Hand-over after the visit to a contract electronics assembler.

They need a four-axis benchtop robot that solders through-hole joints with a hot iron. They run two shifts, about 3 million joints a year, and repair their machines themselves, so special spares and standstill cost them directly.

- The boards stand still on a conveyor in front of the robot. Joints lie 25 to 70 mm above the bench.
- Travel 400 x 300 x 60 mm and 340 degrees about the vertical, at 750 mm/s in the plane, 150 mm/s vertically and 360 degrees/s. Positions repeat within 0.05 mm.
- Payload 3 kg. Their own tools have a 25 mm spigot, 2 mm high, with four M4 threads and one 4 mm dowel on a 40 mm circle.
- The tip runs at up to 400 °C and presses with 5 to 15 N, adjustable. Solder wire is 0.3 to 1.0 mm. Some joints need liquid flux, some nitrogen. The hall has air at 0.4 to 0.5 MPa in 4 mm tube, but no nitrogen.
- An operator changes a worn tip within two minutes, without re-teaching.
- The place is 850 mm wide and 1,150 mm deep, everything moving included, under a shelf at 800 mm. The button box may stand elsewhere. Two people carry the robot: 60 kg at most.
- 230 V, 330 W, C13 cord. Three isolated signals each way through an 8-pole M16 plug. Emergency stop to IEC 60204-1, and nothing may sink when power fails.

We expect 200 a year at a selling price of EUR 16,000, which leaves about EUR 6,500 for parts and labour.

We are a machining and sheet-metal shop and buy castings outside. Tooling for the whole machine must stay under EUR 25,000, and two fitters build it.

The designer's answer:

## What the conveyor and the 3 kg ask

The work can't move, so all four axes must hang above it. I estimate 1.5 kg for the carriage, 7 kg for the arm, 1.5 kg for the vertical slide and 2 kg for spindle and tool. With the payload, X moves 15 kg, Y 13.5 kg and Z 6.5 kg (64 N). The worst case for the guides is the arm fully out with 3 kg on it.

## Reaching over without standing over

| Question | Chosen | Alternative | Why it loses |
|---|---|---|---|
| Layout | Portal behind the work | SCARA arm | From the base's middle it needs √(200² + 550²) = 585 mm of reach, with two geared joints and an elbow that swings sideways |
| Y axis | The whole arm slides | Fixed cantilever rails | They would always stand 300 mm farther out over the conveyor |
| X and Y drive | Belt, 54 mm a turn: 833 rpm | Screw of 10 mm lead | 4,500 rpm at 750 mm/s, too fast for a low-cost stepper |
| Columns | Sand cast | Milled from plate | Each blank is 322 x 483 x 41 mm, 17 kg |

The price aim decides the steppers, the belts and the castings. Permanent moulds for base and columns would strain the tooling budget.

Both horizontal axes run on pairs of 15 mm rails with four blocks. With the arm out, slide, tool and payload pull 434 mm ahead of the carriage's middle, and the arm itself about 180 mm ahead: 64 N x 0.434 m + 69 N x 0.18 m = 40 N m. Y blocks 78 mm apart on two rails take about 260 N each from this, against a rating of 4.61 kN. Taken as one beam from the front blocks to the spindle, the arm's spine bends by 64 x 395³ / (3 x 69,000 x 195,000) = 0.10 mm under the 64 N. That is a steady sag, which teaching absorbs.

## Two belts and one screw

| Axis | Needed | Available |
|---|---|---|
| X | 15 kg to 750 mm/s in about 0.2 s: 56 N | 63 N at top speed, 0.54 N m at the pulley |
| Y | 13.5 kg likewise: 51 N | 50 N, so 0.20 s |
| Z | 64 N of weight | 85 N from 0.15 N m on a 10 mm lead, after 10% loss |
| R | about 0.015 kg m² | 0.8 N m: full speed in 0.12 s |

The X and Y belts carry 180 N, against 1.15 N m / 8.6 mm = 134 N at the motor's holding torque. At 10,000 microsteps a turn, one is 54 / 10,000 = 0.0054 mm, and encoders watch X and Y.

Z would fall without power. Its brake holds 0.25 N m x 2π / 0.01 m = 157 N, about 2.5 times the weight. Polyurethane buffers end X and Y, where a full-speed run carries 15 x 0.75² / 2 = 4.2 J.

## Turning 340 degrees with six lines inside

Two power and signal leads, three gas tubes and the flux tube go down a hollow spindle of 15 mm bore. A slip ring couldn't pass the tubes, so the lines twist by 170 degrees each way. Two 4 mm pins on a 23 mm radius meet after 360 - 2 x 10 = 340 degrees.

An 18:64 belt drives the spindle. At 0.8 N m on a 20.4 mm pitch radius it pulls 39 N, all that this belt may carry. The controller therefore limits R to 0.8 / 0.015 = 53 rad/s², which leaves the drive's peak of 1.0 N m at the spindle unused; only a jam would bring it out.

The hub's 25 mm recess, screw circle and dowel suit the customer's flange.

## A soft landing and a tip that unplugs

A 10 mm air cylinder presses the iron. At 0.2 MPa it gives 15.7 N less up to 10 N of return spring, about 6 N. At 0.4 MPa it gives 21 N. When air is cut, the spring lifts the iron.

The cartridge has no cable. It is pushed up to a shoulder in its socket, plugs into a connector there and is held by one M4 screw. The shoulder sets the tip's height, so a new tip needs no teaching. The holder is split at the socket's middle and bored together with its cap. Two M3 screws free the cap, and socket and cartridge then come out level, with the connector and its lead.

A knurled 20 mm roller feeds the wire. A sprung roller lifts to suit 0.3 to 1.0 mm. A membrane generator makes nitrogen from the hall's air, and a tubing pump brings flux.

## What is made to drawing

| Pieces | Material | Process and what it asks |
|---|---|---|
| Base, columns | aluminium A356 | sand cast; 6 to 8 mm walls, draft, machined seats |
| Beam, arm spine | aluminium 6063-T6 | extruded; 0.5 mm of stock on the rail seats, then milled |
| Saddles, head, brackets, feeder, tool mounts | aluminium 6061-T6 | milled, mostly from two sides |
| Spool post, hub, knob | aluminium 6061-T6 | turned |
| Covers, housing, deck plate, column panels | steel DC01, 1 to 2 mm | laser cut, bent where needed, powder coated |
| Tray, supply plate | galvanised steel DX51D | laser cut; the tray is bent |
| Shelf | stainless 304 | laser cut, bent |
| Spindle | steel C45 | turned, bearing seat ground |
| Iron socket, posts, feed roller | stainless 303 | turned |
| Cable duct | PA12 | printed; a mould doesn't pay at 200 a year |

Rails, screw, bearings, motors, belts, air slides, supplies and drivers are catalogue parts, which the customer can stock. The cartridge, which wears, is brazed to our drawing and so a special spare; its price and life are still to be worked out.

## Leads, stop and power

Eight leads and tubes follow X in an energy chain and Y in a sleeved loop inside the arm. The chain's 28 mm radius is 6.2 times its thickest lead.

The stop relay cuts heater and valves at once. It cuts the drivers 0.3 s later and closes the Z brake; the slower horizontal axis needs 0.20 s to stop.

## Building and opening it

1. Rails, motor, idler and carriage go on the beam, then the columns. The portal is bolted to the base from below.
2. The electrics tray comes up into the base, and the deck plate closes it.
3. The arm is built aside with its head and screwed under the carriage, where two dowels place it. The tool follows.
4. Shelf, chain, top housing, pump, side box and the last covers come last.

For repairs, the arm is first pushed fully out to make room. Six screws and one earth wire then free the deck plate, and the supplies and drivers lift out through a 300 x 470 mm window.

## Check against the brief

The model doesn't yet have the longer arm, the 3 mm stop pins, the iron cap's hinge and catch and the Z driver's buffer that are called for below, and it leaves out the insulated tongs.

- **Travel and turn:** 400 x 300 x 60 mm are met. The stop pins meet at just 340 degrees, so tolerance can cut the turn short: 3 mm pins, which give 345 degrees, must replace them. With the arm fully back, though, the tool's tubes meet the base when they point to the rear, so it has to turn farther out. That misses the full turn over the full travel: before release the head must sit farther forward on a longer arm, for which 1,150 - 1,035 = 115 mm of depth are left. How far, and what it adds to the sag, has to be worked out.
- **Speeds:** met by calculation; R only at limited torque.
- **Payload and flange:** met by calculation, with the payload's centre under the spindle.
- **Joint height:** met; the pressed tip covers 19 to 79 mm. The raised flux nozzle, 53 mm beside the iron, then stands only 9 mm above the joint, and the tubes' lowest loop, 80 mm ahead of the iron, about 10 mm, so taller components must not lie under them. The customer has to be asked for their heights; if need be, nozzle and loop must be raised.
- **Repeatability, 400 °C and nitrogen flow:** to be tested.
- **Tip force:** range met by calculation, 5 N at 0.19 MPa and 21 N at 0.4 MPa; easy setting met. Under the top housing's hood, the regulator would cost six screws and two cable ties at each setting. The hood also needs more than the 86 mm left under the customer's shelf, so the robot would have to be pulled out first. The regulator therefore sits in the housing's front wall. Its knob stands 27 mm out of the hood, 615 mm above the bench, and can be turned with the robot in place once the arm is pushed aside.
- **Wire:** met in size; 1.0 mm wire has 0.1 mm of play in the narrowest bore. Whether 0.3 mm wire buckles in the feed tube's 2 mm bore is to be tested.
- **Flux:** provided for; dosing to be tested.
- **Tip change:** possible over the boards; the two minutes are to be tested. Drawn out downwards, the cartridge would have to drop 81 mm, and the raised tip stands 94 mm up, so nothing under it could be higher than 13 mm, but the joints lie at 25 mm or more. The iron holder therefore opens to the side and lets socket and cartridge out level, 94 - 70 = 24 mm above the highest joints; the cartridge is then changed with the socket tilted in the tongs. Only the cap keeps the hot iron in the holder, so the tongs must grip the socket's head before the cap's two screws are undone, and the loose cap must be caught before it falls on the boards. That hazard stays open: the cap needs a hinge and catch that carry the iron until the tongs hold it. Whether the tip returns to its taught place has to be tested. Two minutes don't cool it from 400 °C, so insulated tongs come with the robot.
- **Place:** met. About 730 mm wide and 1,035 mm deep with the tool's tubes swinging, and 714 mm high.
- **Mass:** met at an estimated 52 kg.
- **Power:** not yet shown, even with a limit in the controller. If everything peaked together, it would be 24 V x (8.65 + 0.6) A + 130 W = 352 W before losses, the 0.6 A being the side box's. The heater therefore gets at most 50 W while X or Y moves: 222 + 50 = 272 W, or 309 W with supplies taken as 88% efficient. For its full 130 W, as when it heats up from cold, X and Y wait. Their drivers are set to half current at rest and then take at most half of their 72 W each: 352 - 72 = 280 W, or 318 W. The supplies must reach at least 280 / 330 = 85%, to be confirmed from their data sheets; otherwise the heater must get less. Whether 50 W keeps the tip hot enough when it solders on the move has to be tested.
- **Mains cord and signals:** met by a C14 inlet and an M16 socket, whose 8 poles take three isolated signals each way and two commons.
- **Stop:** to be tested. **Holding without power:** the closed brake holds, 157 N against 64 N. Drivers and brake lose power together, though, so the slide can sink until it closes. The drop has to be worked out, and the Z driver given a buffer of its own, not shared with the brake, that holds the slide until the brake has closed.
- **Two-shift duty:** to be tested; the chain's leads and the twisting lines are the doubtful parts. If one robot makes all 3 million joints in, say, 4,000 hours, it has 4.8 s for each; its cycle has to be worked out.
- **Cost and tooling:** not costed, nor are the two fitters' hours counted; both must be done before release. Steppers, belts, sand castings and pieces from our own machines serve them.

A doubt and a trade-off remain. Past the first touch of its upper rubber ring, the slide has 1 mm before it meets the motor bracket. Whether the ring stops it in time has to be worked out; if not, bracket and motor must sit higher. The tilting arc is centred on the raised tip, so a 15 degree change of tilt moves the pressed tip by 15 x sin 15° = 3.9 mm and needs re-teaching.

design.py (build123d, millimetres) builds the pieces and their assembly, and ends with product, the parts list, where each made piece names the folder of its shop programs. Its other words: bodies: what moves as one, the first standing still; joins: how the copies of a body hold; joints: a tree, each at 0 in the pose drawn; stops: copies that meet at the end of a range; couples: gears, screws, belts and cables; springs: their two ends; cables: drawn only; order: each copy with the way it comes from, and how far; show: about six seconds of the product at work; beside: lies by the product; slings: cloth or cord fast to two bodies; yearly: how many are made in a year; spec: the ratings, loads, sizes and flows of such a product; drives: what moves each axis; tools: tool points with their payload; unit: two parts of one bought reducer or screw. Part 1 of 6:

FILE: design.py
"""Four-axis benchtop iron-tip soldering robot, 400 x 300 x 60 mm and 340 degrees.

+x is the robot's front (its Y axis), y runs along the beam (its X axis), z is up.
Pieces are drawn in the frame of the link that they belong to; small ones about their own axis.
"""

import math
from collections import namedtuple
from functools import cache

from build123d import *


# ---------------------------------------------------------------- travel and link frames
X_TRAVEL, Y_TRAVEL, Z_TRAVEL, R_TRAVEL, AIR_STROKE = 400, 300, 60, 340, 15
OVERRUN = 1  # between each end of the working travel and its buffer
ARM_Y = 100  # where the carriage stands along the beam
BASE_H, COLUMN_H, BEAM_H = 100, 483, 40
BEAM_Z = BASE_H + COLUMN_H - BEAM_H  # seat of the X rails
Rail = namedtuple("Rail", "width height pitch stack gap block_w block_l along across deep")
RAIL_15 = Rail(15, 10, 40, 16, 4, 32, 42, 20, 25, 4)  # miniature profile rail 15
RAIL_12 = Rail(12, 8, 25, 13, 3, 27, 34.7, 15, 20, 3.5)  # miniature profile rail 12
SADDLE_T = 12
SEAT_STOCK, SHOULDER_H = 0.5, 2  # the rails' seats are milled, and one rail of each pair and its blocks lie against shoulders
ARM_DROP = 2 * (RAIL_15.stack + SADDLE_T)  # from the X rails' seat to the Y rails' seat
HEAD_X, HEAD_DROP = 192, 55  # rear lower edge of the head, from the arm's frame
R_X, HUB_DROP = 61, 66  # spindle axis and the hub's lower face, from the head's frame
SHEET, THIN, BEND_R, BRUSHED_EDGE = 1.5, 1, 1.5, 0.2
CLINCH_D = 4.2  # hole for a self-clinching nut or standoff M3

BEAM = Pos(0, 0, BEAM_Z)
SHELF = Pos(0, 0, BEAM_Z + BEAM_H)
HOUSING = SHELF * Pos(0, 0, SHEET)
ARM = Pos(0, ARM_Y, BEAM_Z - ARM_DROP)
HEAD = ARM * Pos(HEAD_X, 0, -HEAD_DROP)
TOOL = HEAD * Pos(R_X, 0, -HUB_DROP)

# ---------------------------------------------------------------- screws
UP, DOWN, FRONT, BACK, FAR, NEAR = (0, 0, 1), (0, 0, -1), (1, 0, 0), (-1, 0, 0), (0, 1, 0), (0, -1, 0)
BOTH = (-1, 1)
PITCH = {3: 0.5, 4: 0.7, 5: 0.8, 6: 1, 8: 1.25}
TAP_DRILL = {3: 2.5, 4: 3.3, 5: 4.2, 6: 5, 8: 6.8}
CLEARANCE = {3: 3.4, 4: 4.5, 5: 5.5, 6: 6.6, 8: 9}
COUNTERBORE = {3: 6.5, 4: 8, 5: 9.5, 8: 15}
CAP_HEAD = {3: 5.5, 4: 7, 5: 8.5, 6: 10, 8: 13}
KEY = {3: 2.5, 4: 3, 5: 4, 6: 5, 8: 6}
CAP, BUTTON, SET = "ISO4762", "ISO7380", "ISO4026"
Screws = namedtuple("Screws", "kind m length places")


def facing(way, *points):
    """Places whose z axis points the given way."""
    return [Plane(origin=p, x_dir=FAR if abs(way[0]) > 0.99 else None if 0 < abs(way[0]) else FRONT, z_dir=way).location for p in points]


def screws(kind, m, length, way, points, *more):
    """A set of screws: the heads bear at the points and look the given way."""
    return Screws(kind, m, length, facing(way, *points) + [p for w, ps in zip(more[::2], more[1::2]) for p in facing(w, *ps)])


def seen_from(frame, group, own=Location()):
    """Screws that are given in the frame `own`, as a piece in `frame` sees them."""
    return group._replace(places=[frame.inverse() * own * p for p in group.places])


def row(count, pitch, middle=0):
    return [middle + (k - (count - 1) / 2) * pitch for k in range(count)]


def square(pitch, u=0, v=0):
    return [(u + a * pitch / 2, v + b * pitch / 2) for a in BOTH for b in BOTH]


def polar(radius, degrees, centre=(0, 0)):
    """A point at an angle from the second axis toward the first."""
    return centre[0] + radius * math.sin(math.radians(degrees)), centre[1] + radius * math.cos(math.radians(degrees))


# ---------------------------------------------------------------- base
BASE_FOOT, BASE_TOP = (390, 620), (372, 612)
BASE_WALL, DECK_T, BASE_CORNER_R, BASE_EDGE_R = 6, 8, 12, 5
RELIEF_X, RELIEF_H = 114, 4
LEDGE_H, CORNER_DRAFT = 29, 3
CORNER = Pos(128, -BASE_TOP[1] / 2, 0) * Rot(0, 0, 53)  # x along the cut corner, y into the base
RECESS_S, RECESS_DEPTH, RECESS_TOP = (4, 78), 16, 85
ANCHORS, ANCHOR_L = [(164, s * 282) for s in BOTH], 70
DECK_WINDOW = (300, 470)
DECK_PLATE_X, DECK_PLATE_Y, DECK_PLATE_T = (-180, 180), 257, 2
DECK_PLUGS = [(-164, s * 275) for s in BOTH]
REAR_NOTCH_Y, REAR_NOTCH_H = 140, 66
TRAY_Z, TRAY_REAR, TRAY_FRONT, TRAY_Y = 8, -177.5, 186, 301
TRAY_TOP = TRAY_Z + SHEET
TRAY_BOSSES = [(x, s * y) for x, y in ((-170, 190), (30, 295), (179, 120)) for s in BOTH]
ROCKER = CORNER * Pos(35, RECESS_DEPTH, 68) * Rot(90, 0, 0)
PENDANT_SOCKET = Pos(128, BASE_TOP[1] / 2, 0) * Rot(0, 0, -53) * Pos(61, -RECESS_DEPTH, 62) * Rot(-90, 0, 0)
ROCKER_CUT = (30, 22)
SWITCH_BOX, SWITCH_BOX_SIZE, BUTTON_PITCH = Pos(65, 375, 0), (106, 68, 53), 46  # its cable lets it stand at the bench's front edge
DECK_SCREWS = screws(BUTTON, 4, 8, UP, [(x, y, BASE_H + DECK_PLATE_T) for x in (-172, 173) for y in row(3, 210)])
TRAY_SCREWS = screws(BUTTON, 4, 10, DOWN, [(x, y, TRAY_Z) for x, y in TRAY_BOSSES])
ROCKER_SCREWS = Screws(BUTTON, 3, 8, [ROCKER * Pos(s * 20, 0, 2) for s in BOTH])

# units on the tray: size, places and fixing holes; the supplies stand on a plate of their own, the others have ears, and all lift out through the deck
Unit = namedtuple("Unit", "size places holes m", defaults=[3])
SUPPLY_24 = Unit((115, 215, 30), [(105, -95)], [(a * 25, b * 75) for a in BOTH for b in BOTH], 4)
SUPPLY_48 = Unit((97, 159, 30), [(105, 115)], [(0, b * 39) for b in BOTH])
DRIVERS = Unit((65, 45, 30), [(-5, y) for y in row(5, 58, -90)], [(a * 37, 0) for a in BOTH])
FILTER = Unit((50, 45, 28), [(-105, -172)], [(a * 29.5, 0) for a in BOTH])
RELAY = Unit((70, 45, 50), [(-5, 130)], [(a * 39.5, 0) for a in BOTH])
TERMINALS = Unit((22, 90, 18), [(-85, -65)], [(0, b * 49.5) for b in BOTH])
TRUNK_BLOCK = Unit((70, 34, 18), [(-5, 213)], [(a * 39.5, 0) for a in BOTH])
SUPPLIES, EARED_UNITS, EAR_T = (SUPPLY_24, SUPPLY_48), (DRIVERS, FILTER, RELAY, TERMINALS, TRUNK_BLOCK), 2
SUPPLY_PLATE_X, SUPPLY_PLATE_Y = (47.5, 162.5), (-215, 207)
SUPPLY_SCREWS = [screws(BUTTON, unit.m, unit.m + 2, DOWN, [(x + u, y + v, TRAY_TOP) for x, y in unit.places for u, v in unit.holes]) for unit in SUPPLIES]
SUPPLY_PLATE_SCREWS = screws(BUTTON, 3, 5, UP, [(x, y, TRAY_TOP + SHEET) for x in (60, 135) for y in (SUPPLY_PLATE_Y[0] + 6, SUPPLY_PLATE_Y[1] - 6)])
UNIT_SCREWS = screws(BUTTON, 3, 6, UP, [(x + u, y + v, TRAY_TOP + EAR_T) for unit in EARED_UNITS for x, y in unit.places for u, v in unit.holes])
# each metal wall round the mains has an earth wire of its own, on bare metal
TRAY_EARTH = screws(BUTTON, 4, 8, DOWN, [(-150, -145, TRAY_Z)])
LUG_T, LUG_L, LOCK_WASHER_T = 0.8, 15, 0.5
BASE_EARTH = screws(BUTTON, 4, 8, DOWN, [(-163, -150, BASE_H - DECK_T - LOCK_WASHER_T - LUG_T)])
DECK_STUD = facing(DOWN, (-130, -100, BASE_H + DECK_PLATE_T))[0]
BOARD_T, BOARD_POST = 1.6, 10 - SHEET  # self-clinching standoffs M3 x 10
MOTION_BOARD_SIZE, HEATER_BOARD_SIZE, IO_BOARD_SIZE, BOARD_EDGE = (130, 90), (90, 60), (100, 70), 5
MOTION_BOARD = Pos(-100, 130, TRAY_TOP + BOARD_POST) * Rot(0, 0, 90)
PANEL_Z = 38  # height of what sits in the tray's rear wall
INLET, FAN, *IO_SOCKETS = facing(BACK, (TRAY_REAR, -105, PANEL_Z), (TRAY_REAR, -40, PANEL_Z), *[(TRAY_REAR, 40, z) for z in row(2, 24, PANEL_Z)])
GLAND_12 = 12.2  # hole for a cable gland M12
TRAY_PORTS = [(100, PANEL_Z, 16), (125, 28, GLAND_12), (125, 48, GLAND_12), (-8, PANEL_Z, GLAND_12)]  # y, z and diameter: thin conduit, pump's lead, mains cord, switch box's cable
INLET_CUT, INLET_PITCH = (28, 32), 40  # IEC 60320 C14 inlet with fuse
DSUB_CUT, DSUB_PITCH, JACKPOST_L, HOOD_SHOULDER = (57, 11), 63.5, 6, 22  # D-sub 37, with metric screw locks
FAN_SIZE, FAN_T, FAN_PITCH = 40, 10, 32

# ---------------------------------------------------------------- columns (x forward, y up from the foot, z toward the near side)
COLUMN_Y, COLUMN_T, COLUMN_WALL, COLUMN_WEB, COLUMN_DRAFT = 301, 41, 8, 6, 1.5
COLUMN_IN = COLUMN_Y - COLUMN_T
COLUMN_BACK = [(-148, 0), (-134, 211), (-67, 452)]  # three points of the curved rear edge
COLUMN_BACK_R, COLUMN_FOOT_T = 38, 20
COLUMN_FRONT = [(43, COLUMN_H, 30), (174, COLUMN_H, 14), (174, 406, 8), (44, 332, 55), (44, 185, 200), (104, 45, 90), (104, 0)]
PANEL_RIM, PANEL_PLAY = 5, 0.3
COLUMN_RIBS = (110, 230, 330)
BEAM_PAD_T = 12
COLUMNS = {s: Pos(0, s * COLUMN_Y, BASE_H) * Rot(90, 0, 0) for s in BOTH}
PANEL_POINTS = [(48, 471), (155, 471), (145, 402), (-95, 338), (32, 289), (-135, 60), (88, 45)]
PANEL_SCREWS = screws(BUTTON, 3, 8, NEAR, [(x, -COLUMN_Y, BASE_H + z) for x, z in PANEL_POINTS], FAR, [(x, COLUMN_Y, BASE_H + z) for x, z in PANEL_POINTS])
FOOT_Y, FOOT_SEAT = 280, 82
FOOT_SCREWS = screws(CAP, 8, 30, DOWN, [(x, s * FOOT_Y, FOOT_SEAT) for s in BOTH for x in (-125, -25, 80)])
FOOT_DOWELS = facing(UP, *[(x, -FOOT_Y, BASE_H) for x in (-100, 55)])  # the left foot locates the portal; the right one finds its place in its screws' play
TRUNK_HOLE, TRUNK_X = 24, -65  # the trunk's way down through the far column's foot
CONDUIT_END = (-105, COLUMN_IN, 150)

# ---------------------------------------------------------------- beam and X drive (beam frame)
BEAM_X, BEAM_VOIDS, BEAM_SKIRT = (48, 172), ((68, 82), (98, 114), (130, 142)), (4, 25)
BEAM_PORTS, BEAM_PORT_Z, BEAM_SKIN = (59, 90, 122, 152), 14, (9, 5)
BEAM_SCREWS = screws(CAP, 8, 30, NEAR, [(x, -COLUMN_IN - BEAM_PAD_T, BEAM_PORT_Z) for x in BEAM_PORTS], FAR, [(x, COLUMN_IN + BEAM_PAD_T, BEAM_PORT_Z) for x in BEAM_PORTS])
BEAM_DOWELS = [p for s, way in ((-1, NEAR), (1, FAR)) for p in facing(way, (58, s * COLUMN_IN, 31), (165, s * COLUMN_IN, 7))]
X_RAILS, X_RAIL_L, X_BLOCKS = (66, 150), 500, (-25, 25)
X_SHOULDER = X_RAILS[0] - RAIL_15.width / 2
RAIL_SEAT = RAIL_15.height - 4.5
X_RAIL_SCREWS = screws(CAP, 3, 10, DOWN, [(x, y, -RAIL_SEAT) for x in X_RAILS for y in row(12, RAIL_15.pitch)])
Belt = namedtuple("Belt", "pitch back land tooth")  # back and land lie on either side of the cords
DRIVE_BELT, R_BELT, BELT_W = Belt(3, 0.89, 0.38, 1.14), Belt(2, 0.38, 0.25, 0.7), 9  # GT3 of 3 pitch bears 180 N at this width, GT2 of 2 pitch 39 N
DRIVE_TEETH, R_TEETH = 18, (18, 64)
DRIVE_R = DRIVE_TEETH * DRIVE_BELT.pitch / (2 * math.pi)
BELT_TEETH_H = DRIVE_BELT.land + DRIVE_BELT.tooth
X_BELT_X, X_BELT_Z, X_MOTOR_Y, X_BELT_C = 32, 8, 228, 471  # the motor stands high enough for the energy chain's leads to pass under it
X_IDLER_Y = X_MOTOR_Y - X_BELT_C
Motor = namedtuple("Motor", "side length pitch pilot shaft shaft_l corner")
MOTOR_60, MOTOR_42, MOTOR_35 = Motor(60, 56, 50, 36, 8, 22, 4), Motor(42, 40, 31, 22, 5, 24, 4.5), Motor(35, 34, 26, 22, 5, 24, 3.5)
MOTOR_FLANGE, ENCODER = 7, (44, 20)
PULLEY_MID, IDLER_SLEEVE = 13, 17  # from the hub's end to the belt's middle; the sleeve's length
X_PLATE_X = (12, 18)
X_MOTOR_SCREWS = screws(CAP, 4, 12, BACK, [(X_PLATE_X[0] - MOTOR_FLANGE, y, z) for y, z in square(MOTOR_60.pitch, X_MOTOR_Y, X_BELT_Z)])
X_BRACKET_SCREWS = screws(CAP, 5, 20, BACK, [(BEAM_X[0] - 11, y, 30) for y in (186, *row(2, 26, X_MOTOR_Y))])
TENSION_X = X_BELT_X + IDLER_SLEEVE - 6.5
TENSION_SCREWS = screws(CAP, 4, 14, BACK, [(TENSION_X, y, 22) for y in (-228, -206)])
X_IDLER_SCREW = screws(CAP, 5, 22, BACK, [(TENSION_X - IDLER_SLEEVE, X_IDLER_Y, X_BELT_Z)])
BUFFER_D, BUFFER_H, BUFFER_M, BUFFER_BAY = 20, 15, 6, 26  # X and Y end on buffers that bulge in bays of the saddles
SENSOR_PITCH, SENSOR_FOOT = 19, 3
X_SENSOR = (108, -X_TRAVEL / 2 - 35, 0)
X_SENSOR_SCREWS = screws(CAP, 3, 8, DOWN, [(X_SENSOR[0] + s * SENSOR_PITCH / 2, X_SENSOR[1], -SENSOR_FOOT) for s in BOTH])
X_BUFFER = (96, -RAIL_15.stack - SADDLE_T)  # it meets both saddles

# ---------------------------------------------------------------- shelf, top housing, pump, side box
SHELF_X, SHELF_Y, SHELF_LIP = (-21, 174), 300, 12
SHELF_SCREWS = screws(BUTTON, 4, 8, UP, [(x, y, SHEET) for x in (59, 158) for y in (150, 200)] + [(158, y, SHEET) for y in (-200, -150)])
LOOP_HOLE = (15, 44, 24)  # cables leave the housing for the energy chain
# a guard closes the X belt in from behind and below; the energy chain hangs from its flange and rolls on its floor
GUARD_WALL, GUARD_FLANGE, GUARD_FRONT, GUARD_Y, GUARD_WALL_END, GUARD_FLOOR = -11, 16, 46, COLUMN_IN - 2, 196, -81
GUARD_PORT = (160, -20, 16)
X_GUARD_SCREWS = screws(BUTTON, 3, 6, UP, [(0, y, SHEET) for y in (-245, -125, 150)])
# the energy chain follows X; its radius is 6.2 diameters of the thickest lead, and its length covers half the stroke and the bend
CHAIN_X, CHAIN_R, CHAIN_PITCH, CHAIN_LINKS, CHAIN_OUTSIDE, CHAIN_INSIDE = 4, 28, 20, 15, (23, 15), (20, 12)
CHAIN_FOOT, CHAIN_TIE_Y, CHAIN_HOLES, CHAIN_POST = (18, 16, 1.5), 5, (11, 11.5), 6 - SHEET  # an end bracket's foot, the places of its tie and holes, and the standoffs M3 x 6
CHAIN_STUD, CHAIN_STUD_Y = (4, 0.6), -5  # the studs in an end bracket's cheeks sit in the eyes of the end link
CHAIN_FIXED = Pos(CHAIN_X, -12, -SHEET - CHAIN_POST - CHAIN_OUTSIDE[1] / 2)  # the chain's end in the fixed bracket
CHAIN_SCREWS = screws(BUTTON, 3, 6, DOWN, [(u, CHAIN_HOLES[1], CHAIN_OUTSIDE[1] / 2 - CHAIN_FOOT[2]) for u in row(2, CHAIN_HOLES[0])])
SLEEVE, CLIP_T, CLIP_W, CLIP_REACH = 14, 1, 10, 12  # the braided sleeve round the Y loop, and the P-clip that holds it
CLIP_RING = (0, CLIP_REACH, SLEEVE / 2 + CLIP_T)
HOUSING_Y, HOUSING_REAR, HOUSING_FRONT, HOUSING_TOP, HOUSING_LOW, HOUSING_STEP = 110, -145, 138, 129.5, -60.5, -24
HOUSING_LINE = [(HOUSING_FRONT, 0.5), (HOUSING_FRONT, 121.5), (119, HOUSING_TOP), (-116, HOUSING_TOP), (HOUSING_REAR, 100.5), (HOUSING_REAR, 84)]
CHASSIS_SCREWS = screws(BUTTON, 4, 10, UP, [(x, s * 95, SHEET) for x in (59, 122) for s in BOTH])
SHELL_SCREWS = screws(BUTTON, 3, 5, BACK, [(HOUSING_REAR, s * 101, z) for s in BOTH for z in (-50, 90)], FRONT, [(HOUSING_FRONT, s * 95, 14) for s in BOTH])
CONDUIT_START, CONDUIT_D, GLAND_HOLE, GLAND_L = (HOUSING_REAR + THIN, 0, 41.5), 28, 32, 35
REAR_PORTS = [(-20, -4, 16), (-40, -8, 8), (-60, -20, 8), (-76, -2, 8)]  # y, z and diameter of the bushes for the thin conduit, the air and the flux
METER_WINDOW, DISPLAY_WINDOW = (60, 62, 26, 70), (-35, 78, 72, 30)  # y, z, width, height
GENERATOR = Unit((44, 190, 46), [(-88, 0)], [(0, b * 80) for b in BOTH])
REGULATOR, REGULATOR_BODY = Unit((36, 36, 62), [(-50, 30)], square(28)), 32  # its place is y and z in the front wall, and its knob stands out of it
REGULATOR_AT = facing(FRONT, (HOUSING_FRONT - THIN - SHEET - REGULATOR_BODY, *REGULATOR.places[0]))[0]
REGULATOR_SCREWS = Screws(BUTTON, 3, 6, [REGULATOR_AT * Pos(u, v, REGULATOR_BODY + SHEET) for u, v in REGULATOR.holes])
VALVES = Unit((56, 50, 42), [(85, 45)], [(a * 22, 0) for a in BOTH])
FLOOR_Z = HOUSING_LOW + SHEET
HOUSING_EARTH = screws(BUTTON, 4, 8, DOWN, [(-126, 0, HOUSING_LOW)])
FLOOR_SCREWS = screws(BUTTON, 3, 6, DOWN, [(x + u, y + v, HOUSING_LOW) for x, y in GENERATOR.places for u, v in GENERATOR.holes])
VALVE_SCREWS = screws(CAP, 3, 12, UP, [(x + u, y + v, SHEET + 4.5) for x, y in VALVES.places for u, v in VALVES.holes])
HEATER_BOARD = Pos(HOUSING_REAR + THIN + SHEET + BOARD_POST, 58, 45) * Rot(0, 90, 0)
PUMP = HOUSING * Pos(81.5, -203, 7.5)  # middle of the pump's underside
PUMP_SIZE = (123, 134, 80)
PUMP_FEET = [(x - 81.5, s * 17) for x in (59, 122) for s in BOTH]
PUMP_FOOT_SCREWS = screws(BUTTON, 4, 16, UP, [(x, y, SHEET) for x, y in PUMP_FEET])
PUMP_COVER_SCREWS = screws(BUTTON, 3, 5, NEAR, [(s * 54, -PUMP_SIZE[1] / 2, 40) for s in BOTH], FAR, [(s * 54, PUMP_SIZE[1] / 2, 40) for s in BOTH])
PUMP_VENTS = [(x, 67) for x in row(4, 9.7, 1)]
PUMP_WALL = PUMP_SIZE[0] / 2 - 1
PUMP_AXIS_Z, PUMP_PORTS = 49, ((-10, 42), (-10, 18), (-36, 52))  # signal plug, cord grip and switch
PUMP_HEAD_SCREWS = screws(BUTTON, 3, 6, BACK, [(PUMP_WALL - SHEET, s * 24, PUMP_AXIS_Z) for s in BOTH])
SIDE_BOX = Pos(-22.5, -COLUMN_Y, 101)  # middle of the side box's lower inner edge
SIDE_BOX_SIZE = (253, 70, 209)
SIDE_WALL = SIDE_BOX_SIZE[0] / 2 - 1
SIDE_BOX_SCREWS = screws(BUTTON, 4, 12, NEAR, [(x, -SHEET, z) for x, z in ((-100, 88), (-92, 170), (55, 30), (45, 129))])
SIDE_POSTS = [(-44.5, 29), (-44.5, 175)]
SIDE_POST_L = SIDE_BOX_SIZE[1] - 2 * SHEET
SIDE_COVER_SCREWS = screws(BUTTON, 5, 10, NEAR, [(x, -SIDE_BOX_SIZE[1], z) for x, z in SIDE_POSTS])
SIDE_STUDS = facing(NEAR, *[(x, 0, z) for x, z in SIDE_POSTS])
SIDE_EARTH = screws(BUTTON, 4, 8, FRONT, [(SIDE_WALL, -50, 67)])
SIDE_COVER_STUD = Pos(100, -45, 0)
SIDE_FITTINGS = [(-50, 168), (-22, 168), (-36, 152)]
SIDE_INLET = facing(BACK, (-SIDE_WALL, -36, 122))[0]
SIDE_SOCKETS = [p * Rot(0, 0, 90) for p in facing(BACK, (-SIDE_WALL, -52, 62), (-SIDE_WALL, -22, 62))]
EQUIPMENT_SOCKET = facing(BACK, (-SIDE_WALL, -36, 14))[0]
IO_BOARD = Pos(25, -SHEET - BOARD_POST, 80) * Rot(90, 0, 0)
IO_SUPPLY = Unit((51, 62, 28), [(96, 172)], [(0, b * 19.5) for b in BOTH])
IO_SUPPLY_SCREWS = screws(BUTTON, 3, 5, FAR, [(x + u, 0, z + v) for x, z in IO_SUPPLY.places for u, v in IO_SUPPLY.holes])

# ---------------------------------------------------------------- carriage and Y arm (arm frame)
Y_SADDLE_Z = RAIL_15.stack
X_SADDLE_Z = Y_SADDLE_Z + SADDLE_T
SADDLE_TOP = X_SADDLE_Z + SADDLE_T
SADDLE_Y, X_SADDLE_X, Y_SADDLE_X = 53, (19, 167), (50, HEAD_X - 5)
X_STOP_Y, Y_STOP_X = COLUMN_IN - X_TRAVEL / 2 - OVERRUN - BUFFER_H, HEAD_X - BUFFER_H  # the floors of the buffers' bays
Y_RAILS, Y_RAIL_X, Y_BLOCKS = (-22, 22), (-251, 189), (80, 158)
Y_SHOULDER, Y_STROKE = Y_RAILS[0] - RAIL_15.width / 2, Y_TRAVEL + 2 * OVERRUN
X_BLOCK_SCREWS = screws(CAP, 3, 10, DOWN, [(x + a * RAIL_15.across / 2, y + b * RAIL_15.along / 2, SADDLE_TOP - 6.5) for x in X_RAILS for y in X_BLOCKS for a in BOTH for b in BOTH])
Y_BLOCK_SCREWS = screws(CAP, 3, 10, UP, [(x + a * RAIL_15.along / 2, y + b * RAIL_15.across / 2, Y_SADDLE_Z + 6.5) for x in Y_BLOCKS for y in Y_RAILS for a in BOTH for b in BOTH])
SADDLE_SCREWS = screws(CAP, 5, 16, DOWN, [(x, s * 46, Y_SADDLE_Z + 5.5) for x in (66, 150) for s in BOTH])
SADDLE_DOWELS = facing(UP, *[(139, s * 45, X_SADDLE_Z) for s in BOTH])  # they keep Y square to X
# the cables run in a groove under the X saddle, and drop through the Y saddle into a duct that keeps them off the spine and the lid
DUCT_X, CABLE_WAY, CABLE_SLOT, CABLE_MOUTH_Y = 122, (20, 9.5), (23, 42), -4
DUCT_WINDOW, DUCT_WALL, DUCT_Y, DUCT_R, DUCT_FLANGE_T = (18, 10), 1.2, (37, 44.2), 21, 2.5  # DUCT_Y: its middle at the saddle and beside the spine
DUCT_SCREWS = screws(BUTTON, 3, 8, DOWN, [(DUCT_X + s * 6, 19, Y_SADDLE_Z - DUCT_FLANGE_T) for s in BOTH])
SADDLE_STEP, EAR_W = 6, 8  # the X saddle is thinner behind the Y saddle, and tows the energy chain by an ear
CHAIN_MOVING = Pos(CHAIN_X, -22.5, SADDLE_TOP - SADDLE_STEP - CHAIN_OUTSIDE[1] / 2)  # the chain's end in the moving bracket
CHAIN_ENDS = [(SHELF * CHAIN_FIXED).position, (ARM * CHAIN_MOVING).position]
CHAIN_BEND = Pos(sum(CHAIN_ENDS, Vector(0, math.pi * CHAIN_R - CHAIN_LINKS * CHAIN_PITCH, 0)) / 2)
CHAIN_RUNS = [end.Y - CHAIN_BEND.position.Y for end in CHAIN_ENDS]  # the straight lengths above and below
X_BELT_RUN = ARM_DROP + X_BELT_Z - DRIVE_R  # pitch line of the clamped run
CLAMP_T, CLAMP_L = 3, 40
X_CLAMP_Y = -7
X_CLAMP_SCREWS = screws(CAP, 3, 25, UP, [(X_BELT_X + a * 8.5, X_CLAMP_Y + b * 16, X_BELT_RUN + BELT_TEETH_H + CLAMP_T) for a in BOTH for b in BOTH])
FLAG_L, FLAG_PITCH, FLAG_FOOT = 14, 7, 9
FLAG_BLADE, FLAG_SHOULDER = 9, 4  # the blade stays off the floor of the Y sensor's fork while the buffer gives
X_FLAG = Pos(X_SENSOR[0], -35, SADDLE_TOP) * Rot(0, 0, 90)
Y_FLAG = Pos(180, 25, X_SADDLE_Z)
Y_RAIL_SCREWS = screws(CAP, 3, 10, UP, [(x, y, RAIL_SEAT) for y in Y_RAILS for x in row(11, RAIL_15.pitch, sum(Y_RAIL_X) / 2)])
SPINE_X, SPINE_Y, SPINE_LEG, SPINE_SLAB, SPINE_H, TROUGH = (-259, HEAD_X), 37, 6, 20, 45, (12.5, 15)
SPINE_PORTS = [(s * y, z) for y, z in ((24, -13), (36, -39)) for s in BOTH]
SPINE_DOWELS = facing(FRONT, *[(HEAD_X, y, -5) for y in (-17, 32)])
LOOP_ROOM = (-245, 130)  # the far leg's flange is milled off where the Y loop rolls
SPINE_CLIP = Pos(0, SPINE_Y - SPINE_LEG / 2, -SPINE_H) * Rot(180, 0, 0)
Y_MOTOR_X, Y_BELT_C, Y_BELT_Z = -224, 393, -4.5
Y_IDLER_X = Y_MOTOR_X + Y_BELT_C
Y_MOTOR_SCREWS = screws(CAP, 4, 14, DOWN, [(x, y, -SPINE_SLAB - MOTOR_FLANGE) for x, y in square(MOTOR_60.pitch, Y_MOTOR_X)])
Y_IDLER_SCREW = screws(CAP, 5, 30, UP, [(Y_IDLER_X, 0, IDLER_SLEEVE - TROUGH[1])])
Y_CLAMP_X = sum(Y_BLOCKS) / 2
Y_CLAMP_SCREWS = screws(CAP, 3, 8, NEAR, [(Y_CLAMP_X + s * 12, DRIVE_R - BELT_TEETH_H - CLAMP_T, 5.5) for s in BOTH])
Y_HOLDER_SCREWS = screws(CAP, 3, 12, UP, [(Y_CLAMP_X + s * 4.5, 10.5, Y_SADDLE_Z + 6.5) for s in BOTH])
END_STOP_T, END_BUFFER_Z, STRIKER_D, STRIKER_L = 6, 2, 10, 24  # a buffer on the arm's end plate meets a pin in the Y saddle
END_STOP_SCREWS = screws(BUTTON, 4, 16, BACK, [(SPINE_X[0] - END_STOP_T, s * 19, -6) for s in BOTH])
STRIKER = Pos(SPINE_X[0] + BUFFER_H + Y_STROKE + STRIKER_D / 2, 0, X_SADDLE_Z)
ARM_COVER_X, ARM_COVER_Y, ARM_COVER_LOW, ARM_SEAM, ARM_LID_TOP, ARM_LIP = (-260.5, 188), 53, -105, -18, 11, {-1: 39.5, 1: 47.5}
ARM_SLOPE = ((100, ARM_COVER_LOW), (188, -52))  # the underside rises toward the head
ARM_POST_L = ARM_COVER_Y - THIN - SPINE_Y
ARM_COVER_POINTS = {-1: [(-243, -13), (-243, -23), (-165, -13), (150, -13), (150, -23)], 1: [(-243, -13), (-243, -23), (150, -13), (150, -23)]}
ARM_COVER_SCREWS = screws(BUTTON, 3, 6, NEAR, [(x, -ARM_COVER_Y, z) for x, z in ARM_COVER_POINTS[-1]], FAR, [(x, ARM_COVER_Y, z) for x, z in ARM_COVER_POINTS[1]])
END_CAP_SCREWS = screws(BUTTON, 4, 8, BACK, [(ARM_COVER_X[0], y, z) for y, z in SPINE_PORTS[2:]])
JUNCTION = (70, 0, -SPINE_SLAB)
JUNCTION_SCREWS = screws(CAP, 3, 10, DOWN, [(JUNCTION[0], s * 22, -SPINE_SLAB - 4) for s in BOTH])

# ---------------------------------------------------------------- head (head frame)
HEAD_Y, HEAD_H, HEAD_NOSE, FRAME_T, HEAD_PLATE_T, TOP_PLATE_T = 52, 201, ((68, 52), (105, 30)), 11, 10, 5
TOP_BOSS_H = 2
SLIDE_NOSE, SLIDE_COVER_X, SLIDE_COVER_Z = ((67, 37), (96, 22)), 29, (-17, 62)
TONGUE_Y = 38
HEAD_SCREWS = screws(CAP, 5, 16, FRONT, [(HEAD_PLATE_T - 5.5, y, z + HEAD_DROP) for y, z in SPINE_PORTS])
HEAD_CABLE_HOLE = (19, 23, 21)
FRAME_SCREWS = screws(CAP, 4, 14, DOWN, [(5, s * 46.5, 4.5) for s in BOTH], UP, [(5, s * 46.5, HEAD_H - 4.5) for s in BOTH])
TOP_POINTS = [(x, s * y) for x, y in ((52, 45), (101, 22)) for s in BOTH]
TOP_SCREWS = screws(BUTTON, 3, 12, UP, [(x, y, HEAD_H + TOP_PLATE_T) for x, y in TOP_POINTS])
HEAD_COVER_SCREWS = screws(BUTTON, 3, 6, NEAR, [(5, -HEAD_Y, z) for z in (34, 171)], FAR, [(5, HEAD_Y, z) for z in (34, 171)])
Y_BUFFER = (-10, HEAD_DROP + Y_SADDLE_Z + BUFFER_D / 2)
Y_SENSOR = (0, 25, HEAD_DROP + X_SADDLE_Z + 8.5)
Y_SENSOR_SCREWS = screws(CAP, 3, 8, BACK, [(-SENSOR_FOOT, Y_SENSOR[1] + s * SENSOR_PITCH / 2, Y_SENSOR[2]) for s in BOTH])
# the Z and R drives under the head's cover
Z_RAIL_Y, Z_RAIL_Z, Z_RAIL_HOLES, Z_BLOCKS = -34, (6, 146), 5, (89.5, 125.5)
FRAME_RELIEF = (28, 29, 4)  # the slide and its lower block dip into the cover frame while their buffer gives
Z_RAIL_SCREWS = screws(CAP, 3, 8, FRONT, [(HEAD_PLATE_T + RAIL_12.height - 4.5, Z_RAIL_Y, z) for z in row(Z_RAIL_HOLES, RAIL_12.pitch, sum(Z_RAIL_Z) / 2)])
Z_AXIS, Z_LEAD, Z_MOTOR_Z, Z_BEARING_Z = (24, -8), 10, 151, 97
Z_BRAKE, Z_COUPLING = (39, 12), 19
Z_BEARING, RETAINER_T, Z_BUFFER_H = (6, 17, 12), 3, 6 - OVERRUN
RETAINER_SCREWS = screws(CAP, 3, 8, DOWN, [(Z_AXIS[0] + s * 8.5, Z_AXIS[1] + s * 8.5, Z_BEARING_Z - RETAINER_T) for s in BOTH])
Z_BRACKET_SCREWS = screws(CAP, 4, 14, BACK, [(0, Z_AXIS[1] + s * 6.5, z) for s in BOTH for z in (116, 133)])
Z_MOTOR_SCREWS = screws(BUTTON, 3, 10, DOWN, [(x, y, Z_MOTOR_Z - 6) for x, y in square(MOTOR_42.pitch, *Z_AXIS)])
Z_SENSOR = (HEAD_PLATE_T, 9.5, 82)
Z_SENSOR_SCREWS = screws(CAP, 3, 8, FRONT, [(HEAD_PLATE_T + SENSOR_FOOT, Z_SENSOR[1] + s * SENSOR_PITCH / 2, Z_SENSOR[2]) for s in BOTH])
SLIDE_X = (HEAD_PLATE_T + RAIL_12.stack, 36)
Z_BLOCK_SCREWS = screws(CAP, 3, 16, FRONT, [(SLIDE_X[1], Z_RAIL_Y + a * RAIL_12.across / 2, z + b * RAIL_12.along / 2) for z in Z_BLOCKS for a in BOTH for b in BOTH])
SLIDE_SCREWS = screws(CAP, 5, 16, BACK, [(SLIDE_X[0] + 5.5, -25, z) for z in (3, 36)])
SLIDE_DOWELS = facing(BACK, *[(SLIDE_X[1], -25, z) for z in (14, 25)])
QUILL_Z, NUT_PLATE_T, R_PLATE_Z = (-15, 56), 8, (88, 93)  # the spindle housing and the plates above it
NUT_Z = QUILL_Z[1] + NUT_PLATE_T
R_BEARING, R_BEARING_Z = (20, 37, 9), (-12, 47)
R_POSTS, R_CORNER = [(R_X - 17, -23.5), (R_X + 17, -23.5), (R_X + 17, 23.5)], (R_X - 17, 23.5)
R_MOTOR, R_CABLE_HOLE = (R_X - 16.5, 26.5), (R_X + 1, -3, 16)
R_BELT_Z, R_SENSOR, R_SENSOR_GAP = 72, polar(21, 180, (R_X, 0)), 0.6
VANE_Z, VANE_R, LOCK_NUT = R_BELT_Z + BELT_W / 2 + 2, 23.5, (32, 6)  # the vane covers the sensor for half a turn, and so tells which way home lies; lock nut DIN 981 KM4
NUT_PLATE_SCREW = screws(CAP, 4, 12, UP, [(*R_CORNER, NUT_Z - 4.5)])
NUT_SCREWS = screws(CAP, 3, 10, UP, [(*polar(12.5, a, Z_AXIS), NUT_Z + 4 + THIN * (abs(a) < 90)) for a in (-30, 30, 150, 210)])  # two of them hold the home flag
R_PLATE_SCREWS = screws(CAP, 4, 12, UP, [(x, y, R_PLATE_Z[1]) for x, y in R_POSTS])
R_MOTOR_SCREWS = screws(BUTTON, 3, 8, DOWN, [(x, y, R_PLATE_Z[0]) for x, y in square(MOTOR_42.pitch, *R_MOTOR)])
SLIDE_COVER_SCREWS = screws(BUTTON, 3, 6, NEAR, [(x, -SLIDE_NOSE[0][1], z) for x, z in ((32.5, -8), (58, 48))], FAR, [(x, SLIDE_NOSE[0][1], z) for x, z in ((42, -8), (58, 48))])
STOP_PIN_R, STOP_PIN_D = 23, 4
SPINDLE_Z, SPINDLE_BORE = (-38, VANE_Z + THIN + LOCK_NUT[1]), 15

# ---------------------------------------------------------------- soldering tool (tool frame)
HUB_D, HUB_H, HUB_FLAT, HUB_FLAT_Z, HUB_SET_Z = 55, 44, 24.5, (6, 29), 34
HUB_CHAMBER, HUB_CHAMBER_H, PILOT_H = 25, 26, 2  # the chamber is open below, and centres the tool's spigot
FLANGE_GRIP = 28
FLANGE_SCREWS = screws(CAP, 4, 35, UP, [(*polar(20, a), FLANGE_GRIP) for a in (45, 135, 225, 315)])  # four M4 on a 40 circle
FLANGE_DOWEL = facing(UP, (0, -20, 0))
HUB_SOCKETS = [(-HUB_FLAT, s * 6.5, 19) for s in BOTH]
HUB_SETS = (0, -90)  # two set screws seat the hub in a vee
HUB_FLUX_HOLE = (0, HUB_D / 2, 16)
# three bulkhead unions sit in a plate on the hub's flat: the tubes from the spindle are drawn out through the hub's holes, pushed into the inner collets, and the plate is screwed on
PORT_PLATE_T, UNION_M, UNION_PITCH, UNION_OUT, UNION_IN = 3, 8, 0.75, 14, 12
HUB_FITTINGS = [(HUB_FLAT + PORT_PLATE_T, y, z) for y, z in ((-5.5, 22), (5.5, 22), (0, 12.5))]
PORT_PLATE_SCREWS = screws(BUTTON, 3, 8, FRONT, [(HUB_FLAT + PORT_PLATE_T, s * 9, 10) for s in BOTH])
FEEDER_X, FEEDER_Y, FEEDER_H, FEEDER_WALL = (-37, 40), (-30, 20), 60, 8
FEED_AXIS, ROLLER_D, PINCH_D, WIRE_Y = (10, -26), 20, 16, -38.5
WIRE_Z = FEED_AXIS[1] + ROLLER_D / 2 + 0.5  # wire of 0.3 to 1 lifts the pinch roller off the knurl
GUIDE_D, GUIDE_BORE = 1.8, 1.3
ROLLER_RIM = 5
PINCH = (FEED_AXIS[0], FEED_AXIS[1] + (ROLLER_D + PINCH_D) / 2)
LEVER_PIVOT, LEVER_Y, LEVER_SPRING = (-12, -6), (-35.5, -30.5), (-21.5, -33)
LEVER_SEAT, LEVER_PIN, LEVER_LIFT = -21, (3, 16, 5.5), 7.8  # the spring's seat; diameter, length and depth of its pin, which stops the lever
FEED_MOTOR_SCREWS = screws(CAP, 3, 6, NEAR, [(x, FEEDER_Y[0] + 3.5, z) for x, z in square(MOTOR_35.pitch, *FEED_AXIS)])
INLET_SCREW = screws(CAP, 3, 16, NEAR, [(-30, FEEDER_Y[0] - 11, -28)])
THUMB_SCREW = screws("thumb", 4, 18, NEAR, [(-11, FEEDER_Y[0] - 13, -28)])
OUTLET_SCREWS = screws(CAP, 3, 20, NEAR, [(x, FEEDER_Y[0] - 16, -8) for x in (29.5, 36.5)])
GUARD_SCREWS = screws(CAP, 3, 16, NEAR, [(x, FEEDER_Y[0] - 11, z) for x, z in ((-23, -52.5), (14, -47))])
SENSOR_TRAY_SCREWS = screws(BUTTON, 3, 6, NEAR, [(x, FEEDER_Y[0] - SHEET, -49) for x in (26, 35)])
JAM_DISC = (46, -38.5)
JAM_NOSE_X, ADAPTOR_LOCK = (26, 33), 6
JAM_SCREWS = screws(BUTTON, 3, 6, NEAR, [(62, FEEDER_Y[0] - SHEET - 2.5, z) for z in row(2, 20, JAM_DISC[1])])
SPOOL = Pos(FEEDER_X[0], -21, -28) * Rot(55, 0, 0)  # z out of the spool bracket's face, y up it
SPOOL_POST, SPOOL_T = (-55, 6), 4
SPOOL_SCREWS = screws(CAP, 4, 10, BACK, [(-SPOOL_T, s * 10, -13) for s in BOTH])
TIP = (-6, -272)  # the iron's tip: the centre of the angle arc
ARC_R, ARC_W, ARC_Y, ARC_ENDS, ARC_HOLES, ROD_ANGLE = 182, 12, 8, (-13, 29), range(-10, 21, 5), 26
ARC_SCREWS = screws(CAP, 4, 20, DOWN, [(TIP[0] + s * 8, 0, -FEEDER_H - 13) for s in BOTH])
MOUNT_T, FLUX_PAD = 6, 5  # the flux mount stands off the arc, so that the iron passes it at every angle
FLUX_Y = -ARC_Y - FLUX_PAD - MOUNT_T
IRON_MOUNT_SCREWS = screws(CAP, 4, 14, FAR, [(x, ARC_Y + MOUNT_T, z) for x, z in (polar(ARC_R, a, TIP) for a in (5, 10))])
FLUX_MOUNT_SCREWS = screws(CAP, 4, 14, NEAR, [(x, FLUX_Y + 4, z) for x, z in (polar(ARC_R, a, TIP) for a in (-10, -5))])
AIR_SLIDE = (30, 20, 60, 8)  # height, width, length, table's thickness
IRON_SLIDE = Pos(9, ARC_Y - AIR_SLIDE[1] / 2, -137)
FLUX_SLIDE = Pos(-10, FLUX_Y - AIR_SLIDE[1] / 2, -137) * Rot(0, 0, 180)
AIR_SLIDE_SCREWS = screws(CAP, 3, 25, NEAR, [(19, -AIR_SLIDE[1] / 2, s * 10) for s in BOTH])
TABLE_HOLES, AIR_PORTS = (-15, 5), (-20, 20)
IRON_HOLDER_SCREWS = screws(BUTTON, 3, 10, BACK, [(-6.5, 0, z) for z in TABLE_HOLES])
ADAPTOR_SCREWS = screws(CAP, 3, 12, BACK, [(-8, 0, z) for z in TABLE_HOLES])
NOZZLE_PLATE_Y, NOZZLE = (FLUX_Y - 27, FLUX_Y - 22), (-7.5, FLUX_Y - 34)
NOZZLE_PLATE_SCREWS = screws(CAP, 3, 10, NEAR, [(-3, NOZZLE_PLATE_Y[0], z) for z in (-142, -159.5)])
NOZZLE_LUGS, NOZZLE_D = (-171.5, -217.5), 9
NOZZLE_SCREWS = screws(BUTTON, 3, 4, NEAR, [(NOZZLE[0], NOZZLE[1] - NOZZLE_D / 2 - 4, z) for z in NOZZLE_LUGS])
IRON_HOLDER_Z, IRON_CLAMP_Z, SLEEVE_D, SOCKET_D, FERRULE_D, FERRULE_L = (-225, -165), -209, 6, 12, 9, 24
IRON_CAP_T, IRON_CAP_Y = 11, 12.5  # the holder is split at the socket's middle, so that the iron comes out level
IRON_CAP_SCREWS = screws(CAP, 3, 16, BACK, [(TIP[0] - IRON_CAP_T, s * 9.25, sum(IRON_HOLDER_Z) / 2) for s in BOTH])
ROD_D, POST_CROSS, POST_L, LINK_PITCH, LINK_T = 4, 7, 13, 22, 3
ROD_SPACER = 5  # the nitrogen arm stands clear of the iron's slide
NEEDLE_ANGLE, BLOW_ANGLE, BLOW_Y = 63, 32, -ARC_Y - ROD_SPACER - POST_CROSS
NEEDLE_END, BLOW_END = (TIP[0] + 5, TIP[1] + 2.6), (7, -261)
NEEDLE_POST, BLOW_POST = polar(45, NEEDLE_ANGLE, NEEDLE_END), polar(57, BLOW_ANGLE, BLOW_END)
NEEDLE_LINK_ANGLE = -56
NEEDLE_ROD_POST = polar(LINK_PITCH, NEEDLE_LINK_ANGLE, NEEDLE_POST)


def on_rod(point, distance):
    """Where the slanted rod lies at that distance from a point, on the side away from the tip."""
    u, v = polar(1, ROD_ANGLE)
    x, z = point[0] - TIP[0], point[1] - TIP[1]
    return polar(x * u + z * v + math.sqrt(distance**2 - (x * v - z * u) ** 2), ROD_ANGLE, TIP)


BLOW_ROD_POST = on_rod(BLOW_POST, LINK_PITCH)
ARC_POST = polar(ARC_R, ROD_ANGLE, TIP)

# ---------------------------------------------------------------- features, used inside BuildPart
SUB = Mode.SUBTRACT


def corner_arc(before, at, after, r):
    a, b = (before - at).normalized(), (after - at).normalized()
    half = math.radians(a.get_angle(b)) / 2
    return at + a * (r / math.tan(half)), at + (a + b).normalized() * (r / math.sin(half) - r), at + b * (r / math.tan(half))


def outline(*corners, r=0):
    """A sketch through corners (u, v), or (u, v, radius) where one is rounded otherwise than by r."""
    points = [Vector(c[0], c[1]) for c in corners]
    arcs = [corner_arc(points[k - 1], p, points[(k + 1) % len(points)], radius) if (radius := c[2] if len(c) > 2 else r) else (p,) for k, (p, c) in enumerate(zip(points, corners))]
    edges = []
    for arc, following in zip(arcs, arcs[1:] + arcs[:1]):
        if len(arc) > 1:
            edges.append(Edge.make_three_point_arc(*arc))
        if (arc[-1] - following[0]).length > 1e-6:
            edges.append(Edge.make_line(arc[-1], following[0]))
    face = Face(Wire(edges))
    return face if face.normal_at().Z > 0 else -face


def oblong(u, v, r=0):
    return outline((u[0], v[0]), (u[1], v[0]), (u[1], v[1]), (u[0], v[1]), r=r)


def about(middle, size):
    return middle - size / 2, middle + size / 2


def ring(u, v, d):
    return Face(Wire.make_circle(d / 2, Plane((u, v, 0))))


def hexagon(flats):
    return outline(*[polar(flats / math.sqrt(3), a) for a in range(0, 360, 60)])


def mirrored(*corners):
    """Corners on the +v side, then the same on the -v side."""
    return [*corners, *[(c[0], -c[1], *c[2:]) for c in reversed(corners)]]


def folded(line, t, r=BEND_R):
    """The section of a bent sheet: metal of thickness t lies to the left of the line, and each bend has the inside radius r."""
    points = [Vector(*p) for p in line]
    lefts = [Vector(0, 0, 1).cross(b - a).normalized() for a, b in zip(points, points[1:])]
    this, other = [], []
    for k, p in enumerate(points):
        a, b = lefts[max(k - 1, 0)], lefts[min(k, len(lefts) - 1)]
        q, turn = p + (a + b) * (t / (1 + a.dot(b))), a.cross(b).Z
        radii = (0, 0) if abs(turn) < 1e-6 else (r + t, r) if turn > 0 else (r, r + t)
        this.append((p.X, p.Y, radii[0]))
        other.append((q.X, q.Y, radii[1]))
    return outline(*this, *reversed(other))


def prism(axis, sketch, span, mode=Mode.ADD, at=Location()):
    """Extrudes a sketch along "x" (drawn in y, z), "y" (drawn in x, z) or "z" (drawn in x, y)."""
    low, high = sorted(span)
    plane = Plane(at * {"x": Plane.YZ.offset(low), "y": Plane.XZ.offset(-high), "z": Plane.XY.offset(low)}[axis].location)
    extrude(plane.location * sketch, amount=high - low, dir=plane.z_dir, mode=mode)


def block(x, y, z, mode=Mode.ADD, at=Location()):
    prism("z", oblong(sorted(x), sorted(y)), z, mode, at)


def turned(*profile, mode=Mode.ADD):
    """Revolves corners (diameter, z) about z."""
    revolve(Plane.XZ.location * outline(*[(d / 2, z) for d, z in profile]), Axis.Z, mode=mode)


def holes(places, d, depth, start=0, mode=SUB):
    """Holes along each place's -z, from `start` to `depth` below it."""
    with Locations(*[p * Pos(0, 0, -(start + depth) / 2) for p in places]):
        Cylinder(d / 2, depth - start, mode=mode)


def threads(places, m, depth, start=0, through=False):
    """Tapped holes; a blind one is drilled three pitches deeper than its thread."""
    holes(places, m, depth, start)
    if not through:
        holes(places, TAP_DRILL[m], depth + 3 * PITCH[m], start)


def tapped(group, start, through=0):
    """The threads for a set of screws, from `start` under their heads; `through`: where they come out."""
    threads(group.places, group.m, through or group.length + math.ceil(1.5 * PITCH[group.m]), start, bool(through))


def cleared(group, grip, sunk=0):
    """Clearance holes through `grip` under the heads, with counterbores if the heads are sunk."""
    holes(group.places, CLEARANCE[group.m], grip)
    if sunk:
        holes(group.places, COUNTERBORE[group.m], 0, -sunk)

def lead_in(places, d, size=0.3):
    """Chamfers the mouths of holes."""
    with Locations(*[p * Pos(0, 0, -size / 2) for p in places]):
        Cone(d / 2, d / 2 + size, size, mode=SUB)


def clinched(group, far_face):
    """Holes for the self-clinching nuts of a set of screws, in a sheet whose far face lies so deep under their heads."""
    holes(group.places, CLINCH_D, far_face, far_face - SHEET)


def some(group, *which):
    return group._replace(places=[group.places[k] for k in which])


def board_holes(size):
    return [(a * (size[0] / 2 - BOARD_EDGE), b * (size[1] / 2 - BOARD_EDGE)) for a in BOTH for b in BOTH]


def board_feet(place, size):
    return [place * Pos(x, y, -BOARD_POST) for x, y in board_holes(size)]


def panel_screws(place, pitch, seat, length):
    return Screws(BUTTON, 3, length, [place * Pos(s * pitch / 2, 0, seat) for s in BOTH])


def flag_screws(place):
    return Screws(BUTTON, 3, 6, [place * Pos(s * FLAG_PITCH / 2, -FLAG_FOOT + 2, THIN) for s in BOTH])


def clip_screw(place):
    return Screws(BUTTON, 3, 6, [place * Pos(0, 0, 2 * CLIP_T)])


INLET_SCREWS, SIDE_INLET_SCREWS = panel_screws(INLET, INLET_PITCH, 3, 6), panel_screws(SIDE_INLET, INLET_PITCH, 3, 6)
FAN_SCREWS = Screws(BUTTON, 3, 8, [FAN * Pos(u, v, 0) for u, v in square(FAN_PITCH)])
METER, DISPLAY = (facing(FRONT, (HOUSING_FRONT - THIN - SHEET, y, z))[0] for y, z, *_ in (METER_WINDOW, DISPLAY_WINDOW))
METER_EAR, METER_FEET = 2, [p * Pos(s * (w / 2 + 6), 0, 0) * Rot(180, 0, 0) for p, (_, _, w, _) in ((METER, METER_WINDOW), (DISPLAY, DISPLAY_WINDOW)) for s in BOTH]
METER_SCREWS = Screws(BUTTON, 3, 6, [p * Pos(0, 0, BOARD_POST + METER_EAR) for p in METER_FEET])


# ================================================================ base and columns
def base_section(z, inset):
    length, width = (a + (b - a) * z / BASE_H - 2 * inset for a, b in zip(BASE_FOOT, BASE_TOP))
    return Pos(0, 0, z) * oblong(about(0, length), about(0, width), BASE_CORNER_R - inset / 2)


def corner_cut(depth, floor):
    """What lies outside the cut front corner, above its ledge."""
    lean = math.tan(math.radians(CORNER_DRAFT))
    with BuildPart() as cut:
        prism("x", outline((-90, floor), (depth - (BASE_H - floor) * lean, floor, 4), (depth + 20 * lean, BASE_H + 20), (-90, BASE_H + 20)), (-40, 150), at=CORNER)
    return cut.part


def switch_recess(grown=0):
    with BuildPart() as recess:
        prism("y", oblong((RECESS_S[0] - grown, RECESS_S[1] + grown), (LEDGE_H - grown * 4 / 3, RECESS_TOP + 4 * grown), 4), (-9, RECESS_DEPTH + grown), at=CORNER)
    return recess.part


@cache
def base_outside(stock=0):
    with BuildPart() as body:
        loft([base_section(-stock, 0), base_section(BASE_H, 0)])
        for side in (corner_cut(0, LEDGE_H), corner_cut(0, LEDGE_H).mirror(Plane.XZ)):
            add(side, mode=SUB)
        fillet([e for e in body.edges().group_by(Axis.Z)[-1] if e.center().X < 20], BASE_EDGE_R)
    return body.part


@cache
def base_room(stock=0):
    """The hollow under the deck, with the bosses that hang into it."""
    with BuildPart() as room:
        loft([base_section(-10, BASE_WALL), base_section(BASE_H - DECK_T, BASE_WALL)])
        fillet(room.edges().group_by(Axis.Z)[-1], 4)
        for side in (corner_cut(BASE_WALL, LEDGE_H - DECK_T), switch_recess(BASE_WALL)):
            add([side, side.mirror(Plane.XZ)], mode=SUB)
        for x, y in TRAY_BOSSES:  # ribs on the walls carry the tray
            u, v = (about(x, 14), sorted((y - math.copysign(7, y), y * 1.1))) if abs(y) > 250 else (sorted((x - math.copysign(7, x), x * 1.2)), about(y, 14))
            prism("z", oblong(u, v, 6), (TRAY_TOP, BASE_H), SUB)
        holes([Pos(p.position.X, p.position.Y, BASE_H) for p in FOOT_SCREWS.places], 24, BASE_H - FOOT_SEAT + stock)
        holes([Pos(p.position.X, p.position.Y, BASE_H) for p in FOOT_DOWELS], 16, 14)
        holes([Pos(x, y, LEDGE_H) for x, y in ANCHORS], 18, LEDGE_H + stock)
    return room.part


@cache
def base_openings():
    """The cored openings: deck window, rear notch, foot reliefs, switch recesses."""
    with BuildPart() as cores:
        prism("z", oblong(about(0, DECK_WINDOW[0]), about(0, DECK_WINDOW[1]), 20), (BASE_H - 20, BASE_H + 10))
        prism("x", oblong((-REAR_NOTCH_Y, REAR_NOTCH_Y), (-10, REAR_NOTCH_H), 8), (-215, -170))
        for s in BOTH:
            prism("y", oblong((-RELIEF_X, RELIEF_X), (-10, RELIEF_H), 4), (s * 299, s * 330))
        add([switch_recess(), switch_recess().mirror(Plane.XZ)])
        prism("z", oblong(about(0, ROCKER_CUT[0] + 1), about(0, ROCKER_CUT[1] + 1), 2), (-12, 1), at=ROCKER)
    return cores.part


def make_base():
    with BuildPart() as base:
        add(base_outside())
        add(base_room(), mode=SUB)
        add(base_openings(), mode=SUB)
        cleared(FOOT_SCREWS, BASE_H - FOOT_SEAT)
        holes(FOOT_DOWELS, 5.98, 14)
        tapped(DECK_SCREWS, DECK_PLATE_T, DECK_PLATE_T + DECK_T)
        tapped(TRAY_SCREWS, SHEET)
        tapped(ROCKER_SCREWS, 2, 2 + BASE_WALL)
        holes([Pos(x, y, LEDGE_H) for x, y in ANCHORS], 7, LEDGE_H)
        holes([Pos(x, y, BASE_H) for x, y in DECK_PLUGS], 18, DECK_T)
        holes([Pos(TRUNK_X, FOOT_Y, BASE_H)], TRUNK_HOLE, DECK_T)
        holes([PENDANT_SOCKET], 16.5, BASE_WALL)
        tapped(BASE_EARTH, LOCK_WASHER_T + LUG_T, LOCK_WASHER_T + LUG_T + DECK_T)
    return base.part


def make_deck_plate():
    with BuildPart() as plate:
        rear, front = DECK_PLATE_X
        prism("z", outline(*mirrored((rear, DECK_PLATE_Y), (front - 24, DECK_PLATE_Y), (front, DECK_PLATE_Y - 32)), r=4), (0, DECK_PLATE_T))
        cleared(seen_from(Pos(0, 0, BASE_H), DECK_SCREWS), DECK_PLATE_T)
        holes([Pos(0, 0, -BASE_H) * DECK_STUD], 3.99, 0, -DECK_PLATE_T)
    return plate.part


def brushed(blank, thickness):
    """Sheet that is too large to tumble has the edges of its outline and windows broken on both sides; the short ones at the bends' reliefs are drawn square"""
    with BuildPart() as sheet:
        add(blank)
        cut = [face for face in sheet.faces() if 2 * face.area < thickness * sum(edge.length for edge in face.edges())]
        cut_edges = {edge for face in cut for edge in face.edges() if edge.length > 4 and not edge.is_closed}
        chamfer([edge for face in sheet.faces() if face not in cut for edge in face.edges() if edge in cut_edges], BRUSHED_EDGE)
    return sheet.part


def window(place, size, depth, r=1):
    prism("z", oblong(about(0, size[0]), about(0, size[1]), r), (-depth, 0), SUB, place)
